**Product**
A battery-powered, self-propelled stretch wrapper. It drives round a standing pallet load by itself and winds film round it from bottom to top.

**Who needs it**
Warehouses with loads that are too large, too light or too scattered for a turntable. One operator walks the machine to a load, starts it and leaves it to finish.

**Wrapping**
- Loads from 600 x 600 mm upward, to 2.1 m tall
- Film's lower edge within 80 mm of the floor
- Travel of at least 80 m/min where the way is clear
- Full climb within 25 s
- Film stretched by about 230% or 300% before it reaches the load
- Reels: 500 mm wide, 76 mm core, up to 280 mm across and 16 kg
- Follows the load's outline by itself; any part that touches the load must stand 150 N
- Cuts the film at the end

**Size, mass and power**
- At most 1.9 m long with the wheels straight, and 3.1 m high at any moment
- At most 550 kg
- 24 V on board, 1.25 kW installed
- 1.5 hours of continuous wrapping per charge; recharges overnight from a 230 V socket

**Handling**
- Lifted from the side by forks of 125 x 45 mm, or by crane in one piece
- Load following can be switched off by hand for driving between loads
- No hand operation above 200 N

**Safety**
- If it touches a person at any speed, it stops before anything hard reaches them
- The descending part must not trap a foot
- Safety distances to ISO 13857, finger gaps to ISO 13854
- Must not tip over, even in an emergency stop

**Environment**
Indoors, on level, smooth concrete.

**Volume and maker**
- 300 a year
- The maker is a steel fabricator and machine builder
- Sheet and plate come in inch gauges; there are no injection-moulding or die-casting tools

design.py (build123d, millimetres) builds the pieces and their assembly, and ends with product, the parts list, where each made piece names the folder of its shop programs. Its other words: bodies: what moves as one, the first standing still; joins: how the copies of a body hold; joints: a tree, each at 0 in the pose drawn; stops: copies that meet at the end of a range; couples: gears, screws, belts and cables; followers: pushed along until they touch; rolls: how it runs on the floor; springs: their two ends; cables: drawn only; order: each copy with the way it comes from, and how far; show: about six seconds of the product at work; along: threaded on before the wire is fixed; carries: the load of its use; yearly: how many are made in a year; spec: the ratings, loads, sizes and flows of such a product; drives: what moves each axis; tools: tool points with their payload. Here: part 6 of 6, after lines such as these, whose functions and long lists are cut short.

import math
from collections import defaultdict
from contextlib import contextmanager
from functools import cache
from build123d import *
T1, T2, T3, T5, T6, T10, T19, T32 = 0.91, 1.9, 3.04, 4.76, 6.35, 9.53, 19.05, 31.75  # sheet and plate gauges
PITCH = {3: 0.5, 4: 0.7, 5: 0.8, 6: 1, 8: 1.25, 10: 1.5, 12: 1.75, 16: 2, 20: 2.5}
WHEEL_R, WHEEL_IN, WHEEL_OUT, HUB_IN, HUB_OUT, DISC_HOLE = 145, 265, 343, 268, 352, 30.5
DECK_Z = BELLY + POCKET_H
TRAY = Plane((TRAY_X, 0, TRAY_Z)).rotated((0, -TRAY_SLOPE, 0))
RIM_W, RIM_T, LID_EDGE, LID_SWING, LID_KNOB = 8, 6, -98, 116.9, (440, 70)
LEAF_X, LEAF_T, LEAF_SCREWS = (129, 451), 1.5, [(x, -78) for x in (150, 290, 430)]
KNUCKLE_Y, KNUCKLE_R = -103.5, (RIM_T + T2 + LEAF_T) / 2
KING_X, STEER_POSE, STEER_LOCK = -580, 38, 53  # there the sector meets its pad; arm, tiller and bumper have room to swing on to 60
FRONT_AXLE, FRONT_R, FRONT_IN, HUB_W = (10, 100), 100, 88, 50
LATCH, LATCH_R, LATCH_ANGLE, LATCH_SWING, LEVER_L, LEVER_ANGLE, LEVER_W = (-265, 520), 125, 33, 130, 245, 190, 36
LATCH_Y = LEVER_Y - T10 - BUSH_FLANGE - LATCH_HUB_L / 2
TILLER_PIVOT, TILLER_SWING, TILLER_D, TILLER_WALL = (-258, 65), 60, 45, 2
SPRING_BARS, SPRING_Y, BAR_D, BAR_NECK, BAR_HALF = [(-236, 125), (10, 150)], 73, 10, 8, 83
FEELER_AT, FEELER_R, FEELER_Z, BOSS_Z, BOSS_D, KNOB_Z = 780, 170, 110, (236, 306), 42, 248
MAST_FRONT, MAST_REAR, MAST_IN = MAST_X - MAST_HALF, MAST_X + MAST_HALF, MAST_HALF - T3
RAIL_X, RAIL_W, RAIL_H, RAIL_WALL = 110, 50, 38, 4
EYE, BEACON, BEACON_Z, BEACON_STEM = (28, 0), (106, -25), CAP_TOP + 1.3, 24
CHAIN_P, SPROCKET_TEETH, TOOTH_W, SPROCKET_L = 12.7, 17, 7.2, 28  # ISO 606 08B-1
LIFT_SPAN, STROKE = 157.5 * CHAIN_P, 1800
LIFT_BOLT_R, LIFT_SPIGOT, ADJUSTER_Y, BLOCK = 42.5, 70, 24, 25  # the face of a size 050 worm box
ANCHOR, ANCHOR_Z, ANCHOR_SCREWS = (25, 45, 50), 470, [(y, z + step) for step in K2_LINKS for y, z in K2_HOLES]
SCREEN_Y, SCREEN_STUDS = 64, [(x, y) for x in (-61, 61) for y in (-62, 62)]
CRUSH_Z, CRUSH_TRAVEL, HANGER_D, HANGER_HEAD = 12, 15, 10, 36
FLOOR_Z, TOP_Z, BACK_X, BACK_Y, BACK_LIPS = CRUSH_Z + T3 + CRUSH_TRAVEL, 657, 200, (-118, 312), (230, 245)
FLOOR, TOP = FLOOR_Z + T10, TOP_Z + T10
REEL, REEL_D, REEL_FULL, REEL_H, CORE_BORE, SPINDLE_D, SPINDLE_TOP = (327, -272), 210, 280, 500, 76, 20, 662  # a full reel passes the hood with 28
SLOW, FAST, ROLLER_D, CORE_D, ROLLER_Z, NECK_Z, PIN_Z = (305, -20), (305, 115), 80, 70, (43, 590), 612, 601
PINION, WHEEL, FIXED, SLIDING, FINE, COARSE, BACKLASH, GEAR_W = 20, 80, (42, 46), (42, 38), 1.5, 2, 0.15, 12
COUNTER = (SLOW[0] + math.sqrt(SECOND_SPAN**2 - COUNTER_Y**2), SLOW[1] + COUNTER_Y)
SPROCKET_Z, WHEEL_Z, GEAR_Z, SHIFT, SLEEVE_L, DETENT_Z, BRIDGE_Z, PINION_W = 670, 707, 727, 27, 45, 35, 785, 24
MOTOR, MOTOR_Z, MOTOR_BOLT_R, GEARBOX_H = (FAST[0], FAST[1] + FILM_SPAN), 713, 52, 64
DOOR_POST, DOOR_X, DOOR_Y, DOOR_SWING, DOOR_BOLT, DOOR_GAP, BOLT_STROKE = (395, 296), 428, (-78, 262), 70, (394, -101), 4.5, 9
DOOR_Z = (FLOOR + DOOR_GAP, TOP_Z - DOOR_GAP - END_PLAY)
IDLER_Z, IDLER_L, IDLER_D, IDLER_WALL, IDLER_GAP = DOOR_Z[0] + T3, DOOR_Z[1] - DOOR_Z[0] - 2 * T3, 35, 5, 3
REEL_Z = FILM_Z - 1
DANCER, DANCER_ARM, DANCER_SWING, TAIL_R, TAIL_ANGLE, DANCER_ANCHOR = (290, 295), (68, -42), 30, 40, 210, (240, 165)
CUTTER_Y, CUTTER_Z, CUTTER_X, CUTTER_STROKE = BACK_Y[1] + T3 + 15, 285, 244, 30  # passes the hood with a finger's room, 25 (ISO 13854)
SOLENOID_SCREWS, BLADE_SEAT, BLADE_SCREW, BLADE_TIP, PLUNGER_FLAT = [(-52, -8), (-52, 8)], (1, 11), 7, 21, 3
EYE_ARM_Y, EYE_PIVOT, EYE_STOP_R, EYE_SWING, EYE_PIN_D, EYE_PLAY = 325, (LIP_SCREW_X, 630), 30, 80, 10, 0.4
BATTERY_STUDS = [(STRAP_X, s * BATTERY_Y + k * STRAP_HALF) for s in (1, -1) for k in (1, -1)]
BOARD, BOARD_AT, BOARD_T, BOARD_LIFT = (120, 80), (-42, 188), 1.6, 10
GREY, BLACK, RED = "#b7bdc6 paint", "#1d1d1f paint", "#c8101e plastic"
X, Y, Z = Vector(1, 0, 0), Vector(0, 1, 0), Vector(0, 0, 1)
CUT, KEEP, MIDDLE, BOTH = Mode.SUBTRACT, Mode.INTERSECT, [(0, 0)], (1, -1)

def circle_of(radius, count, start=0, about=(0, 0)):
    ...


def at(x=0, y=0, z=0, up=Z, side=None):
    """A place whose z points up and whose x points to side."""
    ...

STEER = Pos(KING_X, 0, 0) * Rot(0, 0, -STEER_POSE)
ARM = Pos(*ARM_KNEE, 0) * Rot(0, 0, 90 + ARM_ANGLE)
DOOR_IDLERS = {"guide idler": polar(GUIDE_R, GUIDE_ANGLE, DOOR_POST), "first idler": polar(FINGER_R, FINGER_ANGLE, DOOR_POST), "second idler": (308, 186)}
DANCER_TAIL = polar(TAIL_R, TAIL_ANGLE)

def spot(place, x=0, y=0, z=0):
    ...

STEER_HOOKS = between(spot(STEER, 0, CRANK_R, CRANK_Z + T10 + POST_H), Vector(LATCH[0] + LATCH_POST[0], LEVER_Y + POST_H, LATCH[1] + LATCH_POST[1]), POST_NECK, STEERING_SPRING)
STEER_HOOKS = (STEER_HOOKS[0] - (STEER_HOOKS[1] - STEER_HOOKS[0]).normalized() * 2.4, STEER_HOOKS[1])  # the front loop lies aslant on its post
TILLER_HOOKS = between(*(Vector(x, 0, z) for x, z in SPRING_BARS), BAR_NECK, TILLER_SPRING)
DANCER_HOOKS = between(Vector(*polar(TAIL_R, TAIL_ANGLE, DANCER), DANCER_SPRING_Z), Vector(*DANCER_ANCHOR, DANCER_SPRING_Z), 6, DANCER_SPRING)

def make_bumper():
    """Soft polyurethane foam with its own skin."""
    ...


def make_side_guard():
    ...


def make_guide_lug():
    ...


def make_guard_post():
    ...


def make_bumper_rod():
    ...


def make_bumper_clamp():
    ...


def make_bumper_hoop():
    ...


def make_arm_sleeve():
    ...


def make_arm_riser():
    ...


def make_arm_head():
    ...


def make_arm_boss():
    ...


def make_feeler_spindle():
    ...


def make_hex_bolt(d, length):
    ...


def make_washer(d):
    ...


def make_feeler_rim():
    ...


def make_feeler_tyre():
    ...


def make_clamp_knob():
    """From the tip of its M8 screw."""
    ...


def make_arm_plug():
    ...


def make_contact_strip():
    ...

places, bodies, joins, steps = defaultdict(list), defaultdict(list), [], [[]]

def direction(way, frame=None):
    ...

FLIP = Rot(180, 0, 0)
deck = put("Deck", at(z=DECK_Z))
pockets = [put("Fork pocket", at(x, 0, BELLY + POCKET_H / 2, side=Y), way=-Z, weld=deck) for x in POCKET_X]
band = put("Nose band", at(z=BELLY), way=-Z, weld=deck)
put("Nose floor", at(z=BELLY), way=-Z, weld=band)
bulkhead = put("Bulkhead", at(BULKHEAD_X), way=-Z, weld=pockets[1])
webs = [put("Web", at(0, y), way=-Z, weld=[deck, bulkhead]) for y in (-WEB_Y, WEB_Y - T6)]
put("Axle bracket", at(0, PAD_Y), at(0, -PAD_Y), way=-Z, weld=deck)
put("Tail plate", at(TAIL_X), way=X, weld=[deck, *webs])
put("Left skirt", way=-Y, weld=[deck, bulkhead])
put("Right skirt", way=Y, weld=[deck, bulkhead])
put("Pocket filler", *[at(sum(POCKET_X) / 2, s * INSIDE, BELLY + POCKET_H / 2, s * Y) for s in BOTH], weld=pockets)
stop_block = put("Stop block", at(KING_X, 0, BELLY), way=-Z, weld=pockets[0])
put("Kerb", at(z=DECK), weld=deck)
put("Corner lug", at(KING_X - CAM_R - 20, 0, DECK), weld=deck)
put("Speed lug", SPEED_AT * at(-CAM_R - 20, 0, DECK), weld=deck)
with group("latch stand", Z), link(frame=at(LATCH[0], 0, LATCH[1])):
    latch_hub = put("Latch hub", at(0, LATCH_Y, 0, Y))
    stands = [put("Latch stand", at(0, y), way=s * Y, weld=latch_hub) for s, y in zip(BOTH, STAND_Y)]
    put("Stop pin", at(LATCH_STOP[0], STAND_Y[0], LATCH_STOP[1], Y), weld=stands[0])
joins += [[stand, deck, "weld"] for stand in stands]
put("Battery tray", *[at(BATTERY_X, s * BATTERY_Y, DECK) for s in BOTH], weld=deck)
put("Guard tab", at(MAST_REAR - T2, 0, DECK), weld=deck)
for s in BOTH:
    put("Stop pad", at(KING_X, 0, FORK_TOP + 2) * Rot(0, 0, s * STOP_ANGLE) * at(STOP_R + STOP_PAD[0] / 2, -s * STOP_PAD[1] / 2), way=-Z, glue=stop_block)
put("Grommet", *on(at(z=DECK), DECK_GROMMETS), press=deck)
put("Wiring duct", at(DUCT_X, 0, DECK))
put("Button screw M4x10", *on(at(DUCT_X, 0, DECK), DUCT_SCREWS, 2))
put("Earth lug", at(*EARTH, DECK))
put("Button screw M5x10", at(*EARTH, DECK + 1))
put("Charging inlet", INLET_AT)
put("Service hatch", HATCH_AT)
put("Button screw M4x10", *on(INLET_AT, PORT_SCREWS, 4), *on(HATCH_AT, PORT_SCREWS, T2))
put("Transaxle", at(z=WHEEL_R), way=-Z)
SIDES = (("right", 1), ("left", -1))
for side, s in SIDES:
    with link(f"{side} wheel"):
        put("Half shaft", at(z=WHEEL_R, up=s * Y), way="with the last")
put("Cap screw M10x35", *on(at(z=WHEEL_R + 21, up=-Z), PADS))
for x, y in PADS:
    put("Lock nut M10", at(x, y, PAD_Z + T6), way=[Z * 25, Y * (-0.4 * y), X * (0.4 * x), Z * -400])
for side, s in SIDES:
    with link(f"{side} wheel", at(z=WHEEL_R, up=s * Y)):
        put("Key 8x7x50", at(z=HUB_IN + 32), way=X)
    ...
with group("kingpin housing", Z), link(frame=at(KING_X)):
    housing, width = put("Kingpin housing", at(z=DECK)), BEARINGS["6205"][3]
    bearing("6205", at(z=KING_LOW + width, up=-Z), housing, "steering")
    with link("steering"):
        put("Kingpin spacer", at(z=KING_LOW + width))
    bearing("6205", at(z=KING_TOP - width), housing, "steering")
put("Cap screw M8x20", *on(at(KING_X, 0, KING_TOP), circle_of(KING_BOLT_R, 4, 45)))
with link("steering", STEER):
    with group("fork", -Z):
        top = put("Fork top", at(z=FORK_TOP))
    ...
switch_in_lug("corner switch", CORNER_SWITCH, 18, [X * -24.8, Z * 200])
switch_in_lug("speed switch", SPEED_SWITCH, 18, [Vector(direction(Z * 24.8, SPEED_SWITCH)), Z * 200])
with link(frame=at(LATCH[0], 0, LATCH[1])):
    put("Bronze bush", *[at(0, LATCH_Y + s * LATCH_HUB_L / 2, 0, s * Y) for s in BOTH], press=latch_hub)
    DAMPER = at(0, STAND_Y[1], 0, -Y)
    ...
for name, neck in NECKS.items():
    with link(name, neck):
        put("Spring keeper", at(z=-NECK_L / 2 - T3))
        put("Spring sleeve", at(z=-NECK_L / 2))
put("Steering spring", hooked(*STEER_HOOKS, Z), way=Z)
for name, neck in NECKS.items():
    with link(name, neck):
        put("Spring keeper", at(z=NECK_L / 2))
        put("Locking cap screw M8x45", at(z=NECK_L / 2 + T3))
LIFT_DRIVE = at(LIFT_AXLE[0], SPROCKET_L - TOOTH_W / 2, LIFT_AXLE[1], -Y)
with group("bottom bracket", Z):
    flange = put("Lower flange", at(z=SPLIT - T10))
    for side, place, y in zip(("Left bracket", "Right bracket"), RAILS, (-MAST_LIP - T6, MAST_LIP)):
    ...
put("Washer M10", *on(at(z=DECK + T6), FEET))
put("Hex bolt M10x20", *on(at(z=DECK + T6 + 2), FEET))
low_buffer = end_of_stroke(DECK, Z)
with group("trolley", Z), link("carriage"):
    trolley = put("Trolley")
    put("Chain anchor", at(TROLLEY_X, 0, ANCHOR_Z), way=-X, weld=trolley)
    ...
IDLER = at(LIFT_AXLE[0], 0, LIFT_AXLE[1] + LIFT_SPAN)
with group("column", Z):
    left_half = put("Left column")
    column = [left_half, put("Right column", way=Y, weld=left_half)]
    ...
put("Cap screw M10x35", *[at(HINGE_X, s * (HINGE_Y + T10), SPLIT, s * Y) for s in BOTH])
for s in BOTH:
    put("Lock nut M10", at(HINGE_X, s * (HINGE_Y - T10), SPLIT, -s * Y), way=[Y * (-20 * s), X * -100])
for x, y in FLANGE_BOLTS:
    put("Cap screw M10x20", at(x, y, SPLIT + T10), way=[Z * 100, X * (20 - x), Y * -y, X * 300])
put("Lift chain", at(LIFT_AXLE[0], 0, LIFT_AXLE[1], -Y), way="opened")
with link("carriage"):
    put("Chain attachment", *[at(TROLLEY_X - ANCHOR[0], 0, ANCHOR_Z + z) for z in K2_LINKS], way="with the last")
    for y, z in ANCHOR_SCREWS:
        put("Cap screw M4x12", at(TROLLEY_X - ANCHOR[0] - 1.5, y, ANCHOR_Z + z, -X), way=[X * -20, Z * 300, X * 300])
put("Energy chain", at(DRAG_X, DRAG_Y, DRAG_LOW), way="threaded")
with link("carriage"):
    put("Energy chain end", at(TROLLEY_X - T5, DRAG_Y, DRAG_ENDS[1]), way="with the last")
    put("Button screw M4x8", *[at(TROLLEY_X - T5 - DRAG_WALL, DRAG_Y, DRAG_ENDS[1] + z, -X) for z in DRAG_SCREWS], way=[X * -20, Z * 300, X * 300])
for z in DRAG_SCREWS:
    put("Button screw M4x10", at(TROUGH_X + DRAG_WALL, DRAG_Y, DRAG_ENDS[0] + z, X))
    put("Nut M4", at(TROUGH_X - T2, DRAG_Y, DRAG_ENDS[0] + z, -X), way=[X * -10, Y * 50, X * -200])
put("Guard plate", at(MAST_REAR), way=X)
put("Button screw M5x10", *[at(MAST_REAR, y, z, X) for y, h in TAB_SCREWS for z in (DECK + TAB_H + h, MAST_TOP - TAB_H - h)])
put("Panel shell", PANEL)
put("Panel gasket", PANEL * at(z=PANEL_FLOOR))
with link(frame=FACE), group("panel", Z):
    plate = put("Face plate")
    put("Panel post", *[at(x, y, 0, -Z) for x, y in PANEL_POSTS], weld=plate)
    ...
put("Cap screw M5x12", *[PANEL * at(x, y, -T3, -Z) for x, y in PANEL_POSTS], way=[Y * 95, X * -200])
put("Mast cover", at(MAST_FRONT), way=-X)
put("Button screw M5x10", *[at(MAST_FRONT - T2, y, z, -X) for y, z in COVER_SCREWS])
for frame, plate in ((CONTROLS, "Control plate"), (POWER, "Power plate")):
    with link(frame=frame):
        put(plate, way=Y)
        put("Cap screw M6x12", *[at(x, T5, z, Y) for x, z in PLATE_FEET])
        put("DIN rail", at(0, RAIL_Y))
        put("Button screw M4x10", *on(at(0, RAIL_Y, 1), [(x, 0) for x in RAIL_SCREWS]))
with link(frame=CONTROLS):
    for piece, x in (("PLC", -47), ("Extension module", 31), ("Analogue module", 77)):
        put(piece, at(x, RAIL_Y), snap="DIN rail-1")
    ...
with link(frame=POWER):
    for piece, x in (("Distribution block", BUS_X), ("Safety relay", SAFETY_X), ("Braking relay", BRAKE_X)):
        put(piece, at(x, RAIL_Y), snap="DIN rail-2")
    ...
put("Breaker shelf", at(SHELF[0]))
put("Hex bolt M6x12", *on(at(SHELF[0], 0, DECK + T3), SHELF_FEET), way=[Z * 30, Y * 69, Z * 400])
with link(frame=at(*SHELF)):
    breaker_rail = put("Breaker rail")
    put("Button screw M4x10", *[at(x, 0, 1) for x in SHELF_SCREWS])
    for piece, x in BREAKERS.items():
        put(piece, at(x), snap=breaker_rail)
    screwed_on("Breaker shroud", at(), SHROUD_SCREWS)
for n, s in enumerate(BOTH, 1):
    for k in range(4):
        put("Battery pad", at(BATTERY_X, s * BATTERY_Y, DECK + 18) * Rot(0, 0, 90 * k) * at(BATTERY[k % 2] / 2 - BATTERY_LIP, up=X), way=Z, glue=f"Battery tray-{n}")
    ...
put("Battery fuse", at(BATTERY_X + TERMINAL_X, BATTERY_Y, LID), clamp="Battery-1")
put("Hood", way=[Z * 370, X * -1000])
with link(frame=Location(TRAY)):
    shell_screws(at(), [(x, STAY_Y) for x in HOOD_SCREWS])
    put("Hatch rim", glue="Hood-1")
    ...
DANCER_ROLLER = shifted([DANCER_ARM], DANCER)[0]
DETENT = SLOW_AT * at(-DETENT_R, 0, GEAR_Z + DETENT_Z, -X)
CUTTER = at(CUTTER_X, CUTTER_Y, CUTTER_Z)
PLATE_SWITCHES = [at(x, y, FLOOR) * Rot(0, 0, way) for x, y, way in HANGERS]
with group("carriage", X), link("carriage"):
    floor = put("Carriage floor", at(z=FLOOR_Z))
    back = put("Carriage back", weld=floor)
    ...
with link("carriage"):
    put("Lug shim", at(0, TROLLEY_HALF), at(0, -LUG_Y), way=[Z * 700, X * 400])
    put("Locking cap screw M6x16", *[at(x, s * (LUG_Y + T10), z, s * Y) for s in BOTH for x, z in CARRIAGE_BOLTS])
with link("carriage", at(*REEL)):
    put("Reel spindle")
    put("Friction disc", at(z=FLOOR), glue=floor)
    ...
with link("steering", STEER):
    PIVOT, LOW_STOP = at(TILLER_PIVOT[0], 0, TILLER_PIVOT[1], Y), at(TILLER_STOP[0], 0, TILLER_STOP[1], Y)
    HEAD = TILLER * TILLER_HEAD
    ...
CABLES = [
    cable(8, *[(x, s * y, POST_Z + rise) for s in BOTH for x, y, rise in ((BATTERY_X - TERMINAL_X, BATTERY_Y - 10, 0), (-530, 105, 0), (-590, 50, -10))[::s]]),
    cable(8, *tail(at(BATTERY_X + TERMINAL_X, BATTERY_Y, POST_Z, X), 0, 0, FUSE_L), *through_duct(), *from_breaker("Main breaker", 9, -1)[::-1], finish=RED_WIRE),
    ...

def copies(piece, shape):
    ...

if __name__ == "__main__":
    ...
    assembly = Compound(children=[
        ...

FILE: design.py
        *copies("Guard post", make_guard_post()),  # Guard post
        *copies("Guide lug", make_guide_lug()),  # Guide lug
        *copies("Bumper hoop", make_bumper_hoop()),  # Bumper hoop
        *copies("Bumper rod", make_bumper_rod()),  # Bumper rod
        *copies("Bumper clamp", make_bumper_clamp()),  # Bumper clamp
        *copies("Contact strip", make_contact_strip()),  # Contact strip
        *copies("Bumper", make_bumper()),  # Bumper
        *copies("Side guard", make_side_guard()),  # Side guard
        *copies("Arm sleeve", make_arm_sleeve()),  # Arm sleeve
        *copies("Arm riser", make_arm_riser()),  # Arm riser
        *copies("Arm head", make_arm_head()),  # Arm head
        *copies("Arm boss", make_arm_boss()),  # Arm boss
        *copies("Arm plug", make_arm_plug()),  # Arm plug
        *copies("Feeler spindle", make_feeler_spindle()),  # Feeler spindle
        *copies("Clamp knob", make_clamp_knob()),  # Clamp knob
        *copies("Feeler rim", make_feeler_rim()),  # Feeler rim
        *copies("Feeler tyre", make_feeler_tyre()),  # Feeler tyre
        *copies("Washer M8", make_washer(8)),  # Washer M8
        *copies("Hex bolt M8x50", make_hex_bolt(8, 50)),  # Hex bolt M8x50
    ])


STEEL, BRIGHT, ZINC = "mild steel S235", "free-cutting steel 11SMnPb30", "zinc steel"
# Made pieces by material and finish
MADE = {
    (STEEL, GREY): ["Deck", "Fork pocket", "Nose band", "Nose floor", "Kerb", "Left skirt", "Right skirt", "Pocket filler", "Service hatch", "Bulkhead", "Web",
                    "Tail plate", "Axle bracket", "Stop pin", "Corner lug", "Speed lug", "Latch stand", "Latch lever", "Spring post", "Battery tray", "Battery strap", "Hood stay",
                    "Crank", "Fork cheek", "Fork top", "Stop plate", "Stop sector", "Guard floor", "Floor bar", "Guide lug", "Guard post", "Pivot hub", "Spring bar",
                    "Tiller tube", "Tiller grip", "Tiller cheek", "Tiller pad", "Cross tube", "Arm stub", "Arm sleeve", "Arm riser", "Arm head", "Arm boss",
                    "Left bracket", "Right bracket", "Lower flange", "Upper flange", "Hinge lug", "Lower rail", "Upper rail", "Left column", "Right column", "Mast top", "Mast cover",
                    "Guard plate", "Guard tab", "Cable tab", "Trolley", "Chain anchor", "Face plate", "Panel post", "Cable guide", "Chain guard",
                    "Stop block", "Latch hub", "Latch shaft", "Chain trough", "Bumper clamp", "Path lug", "Bracket lip"],
    ("structural steel S355", GREY): ["Kingpin", "Front axle", "Photocell arm", "Bumper rod"],
    (STEEL, BLACK): ["Carriage back", "Carriage floor", "Carriage lug", "Ledge", "Spindle boss", "Door", "Door side", "Door baffle", "Bolt pad", "Cutter bracket", "Blade shield", "Tray lid"],
    (STEEL, ZINC): ["End washer", "Spring keeper", "Control plate", "Power plate", "Breaker shelf", "Lug shim", "Sensing plate", "Adjuster block", "Shim", "Bridge", "Motor bracket", "Dancer arm"],
    (BRIGHT, ZINC): ["Kingpin spacer", "Crank spacer", "Wheel spacer", "Pivot pin", "Plate hanger", "Feeler spindle", "Idler axle", "Sprocket spacer", "Pillar",
                     "Door post", "Idler shaft", "Idler spacer", "Photocell pin", "Spring sleeve", "Dancer pivot", "Reel spindle"],
    (BRIGHT, "blackened steel"): ["Hub cap", "Kingpin housing", "Roller housing", "Counter housing", "Roller stub"],
    ("steel C45", "blackened steel"): ["Fast journal", "Selector shaft", "Countershaft"],
    ("alloy steel 42CrMo4", "blackened steel"): ["Pinion", "Reduction gear", "Fixed gear 42", "Fixed gear 46", "Sliding gear 42", "Sliding gear 38"],
    ("spring steel", "blackened steel"): ["Bumper hoop"],
    ("aluminium 5052-H32", BLACK): ["Carriage top", "Cover tab", "Crush plate"],
    ("aluminium 6061-T6", "aluminium"): ["Roller core", "Roller foot", "Roller head", "Idler tube", "Core tube", "Selector cup"],
    ("spring steel", ZINC): ["Steering spring", "Tiller spring", "Dancer spring"],
    ("stainless spring steel 301", "stainless steel"): ["Blade"],
    ("ABS", RED): ["Hood", "Mast cap", "Panel shell", "Head cover", "Selector well"],
    ("ABS", "#1b1b1c plastic"): ["Wheel disc"],
    ("HDPE", "#1b1b1c plastic"): ["Side guard"],
    ("foam", "#1b1b1c plastic"): ["Bumper"],
    ("PA6", "white plastic"): ["Slider"],
    ("acetal (POM)", "black plastic"): ["Door bush", "Lower core ring", "Upper core ring"],
    ("rubber", "black rubber"): ["Hatch rim", "Stop pad"],
    ("rubber NBR", "black rubber"): ["Roller sleeve"],
    ("foam", "black rubber"): ["Panel gasket", "Battery pad"],
    ("felt", "black felt"): ["Friction disc"],
    ("FR4", "green plastic"): ["Relay board"],
}
STANDARDS = {"Cap screw": "ISO4762", "Button screw": "ISO7380", "Hex bolt": "ISO4017", "Set screw": "ISO4026", "Nut": "ISO4032", "Lock nut": "ISO7040",
             "Thin nut": "ISO4035", "Washer": "ISO7089", "Clinch nut": "CLINCH", "Dowel": "ISO2338"}


def thread(d, start, end, pitch=None, male=True):
    """Between two points, or two heights on the axis."""
    start, end = ([0, 0, p] if isinstance(p, (int, float)) else list(p) for p in (start, end))
    return {"male": male, "d": d, "pitch": pitch or PITCH[d], "from": start, "to": end}


def tapped(d, start, end, pitch=None):
    return thread(d, start, end, pitch, male=False)


def unit(name, material, finish, grams=None, *threads):
    return {"bought": name, "material": material, "finish": finish, **({"grams": grams} if grams else {}), **({"threads": list(threads)} if threads else {})}


TRANSAXLE = "transaxle 30:1 gearbox with differential, 24 V 500 W DC motor and 24 V spring-applied 8 Nm brake with varistor and hand release"
LIFT_MOTOR, FILM_MOTOR = "worm gearbox 050 80:1 self-locking with 24 V 340 W DC motor", "spur gearbox 7.5:1 with 24 V 280 W DC motor"
LIFT_CHAIN, FEELER, FILM = "roller chain 08B-1, 332 links, with a connecting link and two K2 attachment links", "pneumatic wheel 340x90 on a 6 inch rim, at 2 bar", "stretch film reel 500 mm on a 76 mm core"
SCREEN, SOLENOID, DETENT_UNIT, BOLT_UNIT = "touchscreen 6.2 inch 24 V 6 W", "push solenoid 24 V 20 W, 30 mm stroke, with return spring", "ball spring plunger M8x16, 39 to 60 N, with thread lock", "index plunger M12 with spring and rest position"
DAMPER_UNIT, DRAG_CHAIN = "rotary vane damper, one-way, 40 Nm, keyed bore 14", "energy chain 28x19, bend radius 48, 1130 long, with end brackets"
LID_HINGE = "offset continuous hinge, 322 long"
PIECES = {name: {"folder": name.lower().replace(" ", "_"), "material": material, "finish": finish} for (material, finish), names in MADE.items() for name in names}
PIECES |= {name: {"bought": f"{STANDARDS[kind]} {size}"} for name in places for kind, _, size in [name.rpartition(" ")] if kind in STANDARDS}
PIECES |= {f"Locking {kind} screw M{d}x{length}": unit(f"socket {kind} head screw M{d}x{length} with locking patch DIN 267-28", "steel", "blackened steel", None, thread(d, 0, -length))
           for kind, d, length in (("cap", 3, 5), ("cap", 5, 12), ("cap", 5, 25), ("cap", 6, 14), ("cap", 6, 16), ("cap", 8, 16), ("cap", 8, 45), ("button", 5, 10), ("button", 8, 20))}
PIECES |= {name: {"bought": f"BEARING {name.split()[1]}"} for name in places if name.startswith("Bearing")}
PIECES |= {name: unit(f"parallel key DIN 6885 A {name.split()[1]}", "steel", "steel") for name in places if name.startswith("Key")}
PIECES |= {
    "Chain adjuster": {"bought": "ROD M8x130"},
    "Battery stud": {"bought": "ROD M8x260"},
    "Wide washer M5": unit("washer ISO 7093 M5", "steel", "blackened steel"),
    "Wide washer M6": unit("washer ISO 7093 M6", "steel", "blackened steel"),
    "Flange screw M6x16": unit("socket button head screw with collar M6x16", "steel", "blackened steel", None, thread(6, 0, -16)),
    "Spring pin": unit("slotted pin ISO 8752 6x40", "steel", "blackened steel"),
    "Bronze bush": unit("flanged sintered bush 16x22x16", "bronze", "bronze"),
    "Polymer bush": unit("flanged PTFE-filled polymer bush 12x14x6", "acetal (POM)", "grey plastic"),
    "Grommet": unit("cable grommet 28 mm", "rubber", "black rubber"),
    "Small grommet": unit("cable grommet 8 mm", "rubber", "black rubber"),
    "Wiring duct": unit("wiring duct 40x60 with retaining fingers, 190 long", "PVC", "grey plastic"),
    "Fixed leaf": unit(LID_HINGE, "aluminium", "black paint"),
    "Lid leaf": unit(LID_HINGE, "aluminium", "black paint"),
    "Lid knob": unit("mushroom knob 22 with M4 bush", "brass", "black plastic", 8, tapped(4, 0, 9)),
    "Set collar": unit("set collar DIN 705 A20", "steel", ZINC, None, tapped(6, (10, 0, 7), (16, 0, 7))),
    "Board spacer": unit("hexagon spacer M3x10 male-female", "brass", "brass", None, thread(3, 0, -5), tapped(3, 3, BOARD_LIFT)),
    "Transaxle": unit(TRANSAXLE, "aluminium", "dark grey paint", 19000),
    "Half shaft": unit(TRANSAXLE, "steel", "steel", None, tapped(8, HUB_OUT - 23, HUB_OUT - 1)),
    "Rear wheel": unit("solid rubber drive wheel 290x78 on a steel centre, keyed bore 25", "steel", "black rubber", 6500),
    "Front wheel": unit("rubber-tyred wheel 200x50 on an iron centre", "cast iron", "black rubber", 2900),
    "Feeler rim": unit(FEELER, "steel", "grey paint", 1000),
    "Feeler tyre": unit(FEELER, "rubber", "black rubber", 1400),
    "Clamp knob": unit("star knob screw M8x14", "steel", "black plastic", 20, thread(8, 0, 14)),
    "Arm plug": unit("ribbed tube plug 60x40", "LDPE", "grey plastic"),

    "Tiller plug": unit("ribbed tube plug 45", "LDPE", "black plastic"),
    "Heel plug": unit("ribbed tube plug 45 with cable hole", "LDPE", "grey plastic"),
    "Head plug": unit("blanking plug 110", "TPE", "#a9a2a0 plastic"),
    "Tiller button": unit("push button M12 24 V", "plastic", "black plastic", 8, thread(12, 0, -12, 0.75)),
    "Buffer": unit("rubber buffer 30x30, 70 Shore A, with M8 stud", "rubber", "black rubber", 40, thread(8, 0, -9)),
    "Proximity switch": unit("inductive proximity switch M12 24 V, 4 mm range", "brass", "chrome", 30, thread(12, 0, 42, 1)),
    "Guard switch": unit("steel-sensing safety switch M12, two dry contacts 24 V, 4 mm range", "stainless steel", "stainless steel", 35, thread(12, 0, 42, 1)),
    "Plate switch": unit("flat steel-sensing safety switch 28x17x6, two dry contacts 24 V, 3 mm range", "plastic", "black plastic", 10),
    "Path sensor": unit("ultrasonic safety sensor 24 V 2 W, flat beam of 60 x 10 degrees, 2.5 m range", "plastic", "black plastic", 60),
    "Contact strip": unit("self-adhesive safety ribbon switch 19x4, four-wire, 24 V, 15 N", "rubber", "black rubber", 180),
    "Latch grip": unit("cylindrical handle 26x90 with M10 stud", "steel", "black plastic", 90, thread(10, 0, -9)),
    "Damper case": unit(DAMPER_UNIT, "zinc", ZINC, 620),
    "Damper rotor": unit(DAMPER_UNIT, "steel", "steel"),
    "Energy chain": unit(DRAG_CHAIN, "PA6", "black plastic", 280),
    "Energy chain end": unit(DRAG_CHAIN, "PA6", "black plastic"),
    "Earth lug": unit("earth ring terminal M5", "copper", ZINC),
    "Dancer sensor": unit("analogue inductive sensor M12 24 V", "brass", "chrome", 30, thread(12, 0, 42, 1)),
    "Charging inlet": unit("mains inlet 230 V 10 A with fuse, flap, closed back and cable gland", "plastic", "#cfcabf plastic", 50),
    "Lift gearmotor": unit(LIFT_MOTOR, "aluminium", "#8d949b paint", 8000, *[tapped(8, (x, MAST_IN - 12, z), (x, MAST_IN, z)) for x, z in circle_of(LIFT_BOLT_R, 4, 45)]),
    "Lift shaft": unit(LIFT_MOTOR, "steel", "steel", None, tapped(8, 8, SPROCKET_L - 0.5)),
    "Film gearmotor": unit(FILM_MOTOR, "aluminium", "#8d949b paint", 4600),
    "Film shaft": unit(FILM_MOTOR, "steel", "steel"),
    "Lift sprocket": unit("sprocket 08B-1 17 teeth, keyed bore 20", "steel", "blackened steel"),
    "Film sprocket": unit("sprocket 08B-1 17 teeth, keyed bore 14", "steel", "blackened steel", None, tapped(6, (-7, 0, 11), (-25, 0, 11))),
    "Idler sprocket": unit("idler sprocket 08B-1 17 teeth, bore 40", "steel", "blackened steel"),
    "Lift chain": unit(LIFT_CHAIN, "steel", "blackened steel", 2900),
    "Chain attachment": unit(LIFT_CHAIN, "steel", "blackened steel"),
    "Film chain": unit("roller chain 08B-1, 38 links", "steel", "blackened steel", 335),
    "Lifting eye": unit("lifting eye bolt M12 grade 8", "steel", ZINC, None, thread(12, 0, -20)),
    "Beacon": unit("LED beacon 24 V 2 W", "PC", "#ff7a00 plastic", 110, thread(16, 0, -BEACON_STEM, 1.5)),
    "Beacon gasket": unit("flat rubber washer 16.5x65x1.5", "rubber", "black rubber"),
    "Disc washer": unit("flat rubber washer 30x36x1.5", "rubber", "black rubber"),
    "Touchscreen": unit(SCREEN, "plastic", "#3c3e42 plastic", 520, *[thread(4, (x, y, 0), (x, y, -9)) for x, y in SCREEN_STUDS]),
    "Screen glass": unit(SCREEN, "glass", "#8fa9b8 plastic", 40),
    "Push button": unit("push button 22 mm white 24 V", "plastic", "white plastic", 35, thread(22, 0, -16, 1)),
    "Reset button": unit("push button 22 mm blue 24 V", "plastic", "#4f86c0 plastic", 35, thread(22, 0, -16, 1)),
    "Power knob": unit("selector switch 22 mm 24 V", "plastic", "black plastic", 40, thread(22, 0, -16, 1)),
    "Emergency stop": unit("emergency stop button 22 mm 24 V 6 A", "plastic", "#e8413a plastic", 60, thread(22, 0, -16, 1)),
    "Stop legend": unit("emergency stop legend ring 50", "plastic", "yellow plastic"),
    "Ring nut": unit("ring nut M22x1", "plastic", "black plastic", None, tapped(22, 0, 6, 1)),
    "Pilot lamp": unit("pilot lamp 12 mm 24 V 0.3 W", "brass", "chrome", 10, thread(12, 0, -18, 1)),
    "Pull knob": unit("pull knob on an M8 stem", "steel", "black plastic", 80, thread(8, 0, -10)),
    "Detent body": unit(DETENT_UNIT, "steel", "blackened steel", None, thread(8, -1, 15)),
    "Detent ball": unit(DETENT_UNIT, "steel", "steel"),
    "Door bolt body": unit(BOLT_UNIT, "steel", "blackened steel", None, thread(12, 0, -12, 1.5)),
    "Door bolt pin": unit(BOLT_UNIT, "steel", "black plastic", 20),
    "Solenoid": unit(SOLENOID, "steel", ZINC, 290, *[tapped(4, (x, -15, z), (x, -8, z)) for x, z in SOLENOID_SCREWS]),
    "Solenoid plunger": unit(SOLENOID, "steel", "steel", 45, tapped(3, (BLADE_SCREW, -5, 0), (BLADE_SCREW, 0, 0))),
    "Photocell": unit("diffuse photoelectric sensor 24 V", "plastic", "black plastic", 60),
    "Film": unit(FILM, "LDPE", "#ececee plastic", 13000) | {"prop": True},
    "Film core": unit(FILM, "card", "#c9a27c paint", 700) | {"prop": True},
    "Battery": unit("sealed lead-acid battery 12 V 130 Ah", "plastic", "dark grey plastic", 40000),
    "Battery fuse": unit("battery pole clamp with 100 A fuse and insulating cover", "plastic", "red plastic", 140),
    "Breaker shroud": unit("terminal shroud for six 18 mm modules", "PC", "light grey plastic"),
    "DIN rail": unit("mounting rail TH35-7.5 x 210", "steel", ZINC),
    "PLC": unit("PLC 24 V 8 W", "plastic", "light grey plastic", 380),
    "Extension module": unit("PLC input and output module 24 V 2 W", "plastic", "light grey plastic", 160),
    "Analogue module": unit("PLC analogue module 24 V 2 W", "plastic", "light grey plastic", 160),
    "Main breaker": unit("DC circuit breaker 63 A two-pole", "plastic", "white plastic", 240),
    "Branch breaker": unit("DC circuit breaker 25 A", "plastic", "white plastic", 120),
    "Control breaker": unit("DC circuit breaker 6 A", "plastic", "white plastic", 120),
    "Lift breaker": unit("DC circuit breaker 20 A, curve C", "plastic", "white plastic", 120),
    "Film breaker": unit("DC circuit breaker 16 A, curve C", "plastic", "white plastic", 120),
    "Breaker rail": unit("mounting rail TH35-7.5 x 130", "steel", ZINC),
    "Safety relay": unit("two-channel safety relay 24 V 3 W for stop buttons and four-wire edges, with four 6 A outputs and monitored reset", "plastic", "yellow plastic", 380),
    "Braking relay": unit("dynamic braking relay 24 V 2 W, with a 60 A changeover contact and a 0.33 ohm resistor for 100 J", "plastic", "grey plastic", 180),
    "Motor driver": unit("four-quadrant DC motor driver 24 V 70 A peak, with enable and two speed-limit inputs", "aluminium", "black paint", 420),
    "Charger": unit("battery charger 230 V to 24 V 20 A with drive-inhibit contact", "aluminium", "aluminium", 2000),
    "Contactor": unit("DC contactor 24 V 150 A with mirror contact and varistor", "plastic", "black plastic", 450),
    "Terminal strip": unit("double-deck terminal strip 24 poles 20 A", "plastic", "grey plastic", 90),
    "Distribution block": unit("distribution terminal block two-pole 160 A", "plastic", "grey plastic", 220),
}
# Threads for studs, and those by which made pieces screw into each other
PIECES["Deck"]["threads"] = [tapped(8, (*stud, 0), (*stud, T10)) for stud in BATTERY_STUDS]
PIECES["Carriage top"]["threads"] = [tapped(6, (*DANCER_ANCHOR, 0), (*DANCER_ANCHOR, T10))]
PIECES["Dancer arm"]["threads"] = [tapped(6, (*DANCER_TAIL, 0), (*DANCER_TAIL, T3))]
PIECES["Dancer pivot"]["threads"] = [thread(6, -14, -2)]
PIECES["Idler shaft"]["threads"] = [tapped(6, 0, 15), tapped(6, IDLER_L - 15, IDLER_L)]
PIECES["Reel spindle"]["threads"] = [thread(16, FLOOR + 4, FLOOR + 26)]
PIECES["Spindle boss"]["threads"] = [tapped(16, -T10, 30)]


def joint(name, on_link, place, limits=None, kind="hinge", moves=None, **more):
    """About or along the z of a place."""
    return {"name": name, "type": kind, "on": on_link, "moves": moves or name, "at": list(spot(place)), "axis": direction(Z, place), **({"range": limits} if limits else {}), **more}


def spring(copy, first, second, ends, frame=Location()):
    return {"copy": copy, "from": [first, list(spot(frame, *ends[0]))], "to": [second, list(spot(frame, *ends[1]))]}


def wrapping(way):
    """The machine rolls this far and pays out as much film, stretched to four times its length."""
    turn = lambda radius: round(math.degrees(way / radius))
    return {"roll": way, "right front wheel": turn(FRONT_R), "left front wheel": turn(FRONT_R), "feeler wheel": -turn(FEELER_R), "film motor": turn(ROLLER_D / 2), "reel": turn(2 * REEL_D)}


RIGHT_LOCK, LEFT_LOCK = STEER_POSE - STEER_LOCK, STEER_POSE + STEER_LOCK

product = {
    "name": "Self-propelled pallet stretch wrapper",
    "yearly": 300,
    "pieces": PIECES,
    "bodies": dict(bodies),
    "joins": joins,  # welds are MIG fillets, whose beads aren't drawn
    "joints": [
        *[joint(f"{side} wheel", "chassis", at(0, s * WHEEL_IN, WHEEL_R, -Y)) for side, s in SIDES],
        joint("steering", "chassis", at(KING_X, 0, DECK_Z - 20), [RIGHT_LOCK, LEFT_LOCK], holds_by="load"),
        *[joint(f"{side} front wheel", "steering", STEER * at(FRONT_AXLE[0], s * (FRONT_IN + HUB_W / 2), FRONT_AXLE[1], -Y)) for side, s in SIDES],
        joint("feeler wheel", "steering", STEER * ARM * at(FEELER_AT, 0, FEELER_Z + HUB_W / 2)),
        joint("tiller", "steering", STEER * PIVOT * FLIP, [0, TILLER_SWING]),
        joint("lid", "chassis", Location(TRAY) * at(sum(LEAF_X) / 2, KNUCKLE_Y, KNUCKLE_R, X), [0, LID_SWING], holds_by="hand"),
        # The damper lets the lever rise slowly, and leaves it free on its way down
        joint("latch", "chassis", at(LATCH[0], LATCH_Y, LATCH[1], Y), [0, LATCH_SWING], after={"lid": LID_SWING}),
        joint("lift", "chassis", at(RAIL_X, 0, ANCHOR_Z), [0, STROKE], "slide", "carriage"),
        joint("lift sprocket", "chassis", LIFT_DRIVE),
        joint("idler sprocket", "chassis", IDLER * at(up=-Y)),
        joint("film motor", "carriage", at(*MOTOR, MOTOR_Z)),
        joint("fast roller", "carriage", at(*FAST, TOP_Z)),
        joint("countershaft", "carriage", at(*COUNTER, GEAR_Z)),
        joint("slow roller", "carriage", at(*SLOW, TOP_Z)),
        joint("selector", "slow roller", at(*SLOW, GEAR_Z), [0, SHIFT], "slide", holds_by=["Detent ball-1", "Selector shaft-1"]),
        joint("detent", "selector", DETENT, [0, 1], "slide"),
        joint("door", "carriage", at(*DOOR_POST, DOOR_Z[0]), [0, DOOR_SWING], after=dict.fromkeys(BOLTS_AT, BOLT_STROKE), holds_by=["Door bolt pin-1", "Carriage top-1"]),
        *[joint(name, "door", place, [0, BOLT_STROKE], "slide", holds_by=[f"Door bolt pin-{n}", f"Door bolt body-{n}"]) for n, (name, place) in enumerate(BOLTS_AT.items(), 1)],
        *[joint(name, "door", at(*centre, IDLER_Z)) for name, centre in DOOR_IDLERS.items()],
        joint("dancer", "carriage", at(*DANCER, DOOR_Z[0], -Z), [0, DANCER_SWING]),
        joint("exit idler", "dancer", at(*DANCER, IDLER_Z)),
        joint("dancer idler", "dancer", at(*DANCER_ROLLER, IDLER_Z)),
        joint("cutter", "carriage", CUTTER * at(up=X), [0, CUTTER_STROKE], "slide"),
        joint("reel", "carriage", at(*REEL, REEL_Z)),
        joint("crush plate", "carriage", PLATE_SWITCHES[0], [0, CRUSH_TRAVEL], "slide", holds_by="load"),
        joint("photocell arm", "carriage", at(EYE_PIVOT[0], EYE_ARM_Y + T5 / 2, EYE_PIVOT[1], Y), [0, EYE_SWING]),
    ],
    "stops": [
        {"joint": "steering", "at": RIGHT_LOCK, "between": ["Stop sector-1", "Stop pad-1"]},
        {"joint": "steering", "at": LEFT_LOCK, "between": ["Stop sector-1", "Stop pad-2"]},
        {"joint": "tiller", "at": 0, "between": ["Tiller pad-1", tiller_buffer]},
        {"joint": "tiller", "at": TILLER_SWING, "between": ["Tiller cheek-1", tiller_stop]},
        {"joint": "lid", "at": 0, "between": ["Tray lid-1", "Hatch rim-1"]},
        {"joint": "lid", "at": LID_SWING, "between": ["Tray lid-1", "Hood-1"]},
        *[{"joint": "latch", "at": end, "between": [lever, "Stop pin-1"]} for end in (0, LATCH_SWING)],
        {"joint": "crush plate", "at": 0, "between": ["Plate hanger-1", "Carriage floor-1"]},
        {"joint": "crush plate", "at": CRUSH_TRAVEL, "between": ["Crush plate-1", "Carriage floor-1"]},
        *[{"joint": "photocell arm", "at": end, "between": ["Photocell arm-1", "Photocell pin-2"]} for end in (0, EYE_SWING)],
        {"joint": "lift", "at": 0, "between": [trolley, low_buffer]},
        {"joint": "lift", "at": STROKE, "between": [trolley, top_buffer]},
        {"joint": "selector", "at": 0, "between": ["Sliding gear 42-1", "Selector shaft-1"]},
        {"joint": "selector", "at": SHIFT, "between": ["Sliding gear 42-1", selector_stop]},
        {"joint": "door", "at": DOOR_SWING, "between": [door, door_stop]},
        *[{"joint": "dancer", "at": end, "between": pair} for pair in ([dancer_pin, "Carriage top-1"], [low_dancer_pin, "Carriage floor-1"]) for end in (0, DANCER_SWING)],
    ],
    "couples": [
        {"follows": "lift sprocket", "drive": "lift", "ratio": 360 / SPROCKET_TEETH / CHAIN_P, "between": ["Lift sprocket-1", "Chain attachment-1"], "belt": "Lift chain-1"},
        {"follows": "idler sprocket", "drive": "lift sprocket", "ratio": 1, "between": ["Idler sprocket-1", "Lift sprocket-1"], "belt": "Lift chain-1"},
        {"follows": "fast roller", "drive": "film motor", "ratio": 1, "between": ["Film sprocket-1", "Film sprocket-2"], "belt": "Film chain-1"},
        {"follows": "countershaft", "drive": "fast roller", "ratio": -PINION / WHEEL, "between": ["Reduction gear-1", "Pinion-1"]},
        # With the selector up, 46 drives 38 in place of this pair
        {"follows": "slow roller", "drive": "countershaft", "ratio": -FIXED[0] / SLIDING[0], "between": ["Sliding gear 42-1", "Fixed gear 42-1"]},
    ],
    "followers": [{"joint": "detent", "between": ["Detent ball-1", "Selector shaft-1"], "toward": -1}],
    "rolls": {"along": [-1, 0, 0], "wheels": [["right wheel", "Rear wheel-1"], ["left wheel", "Rear wheel-2"]]},
    "springs": [
        spring("Steering spring-1", "steering", "latch", STEER_HOOKS),
        *[spring(f"Tiller spring-{n}", "tiller", "steering", TILLER_HOOKS, STEER * at(0, s * SPRING_Y)) for n, s in enumerate(BOTH, 1)],
        spring("Dancer spring-1", "dancer", "carriage", DANCER_HOOKS),
    ],
    "drives": [
        # 500 W at 3000 rpm through 30:1, shared by two wheels: 91 m/min, which the driver caps at 80. The brake's 1650 N are about all that the tyres pass on
        *[{"joint": f"{side} wheel", "by": ["Transaxle-1", f"Half shaft-{n}"], "with": f"{SIDES[-n][0]} wheel", "rated": 21, "peak": 55, "speed": 600, "brake": True}
          for n, (side, _) in enumerate(SIDES, 1)],
        # 340 W at 1800 rpm through 80:1 at 45%, 65 Nm on a 17-tooth sprocket: 4.9 m/min; the worm holds the load
        {"joint": "lift", "by": ["Lift gearmotor-1", "Lift shaft-1"], "rated": 1880, "peak": 2800, "speed": 81, "brake": False},
        # 280 W at 3000 rpm through 7.5:1: 100 m of film a minute
        {"joint": "film motor", "by": ["Film gearmotor-1", "Film shaft-1"], "rated": 5.5, "peak": 12, "speed": 2400, "brake": False},
        # The blade only pricks the taut film, with about 2 N; the machine's pull then tears it off
        {"joint": "cutter", "by": ["Solenoid-1", "Solenoid plunger-1"], "rated": 4, "peak": 10, "speed": 400, "brake": False},
    ],
    "tools": [{"on": "Lower core ring-1", "at": [*REEL, REEL_Z + REEL_H / 2], "payload_kg": 16}],
    "cables": CABLES,
    "order": steps[0],
    "show": [
        {"move": {"steering": STEER_POSE, "dancer": 18, **wrapping(150)}, "seconds": 0.9},
        {"move": {"lift": STROKE, **wrapping(900)}, "seconds": 2.4, "steady": True},
        {"move": {"lift": 0, **wrapping(1650)}, "seconds": 2.4, "steady": True},
        {"move": {"steering": 0, "cutter": CUTTER_STROKE, "dancer": 0, **wrapping(1800)}, "seconds": 0.9},
        {"move": {"cutter": 0, "tiller": 45}, "seconds": 0.8},
    ],
    "carries": [{"on": ["Lower core ring-1"], "newtons": 160}],
    "spec": {
        "grams": 450000,
        "volts": 24,
        "watts": 1250,
        "loads": [{"on": "Feeler tyre-1", "newtons": 150, "way": direction(-Y, STEER)}, {"on": "Lifting eye-1", "newtons": 4800, "way": [0, 0, 1]}],
    },
}
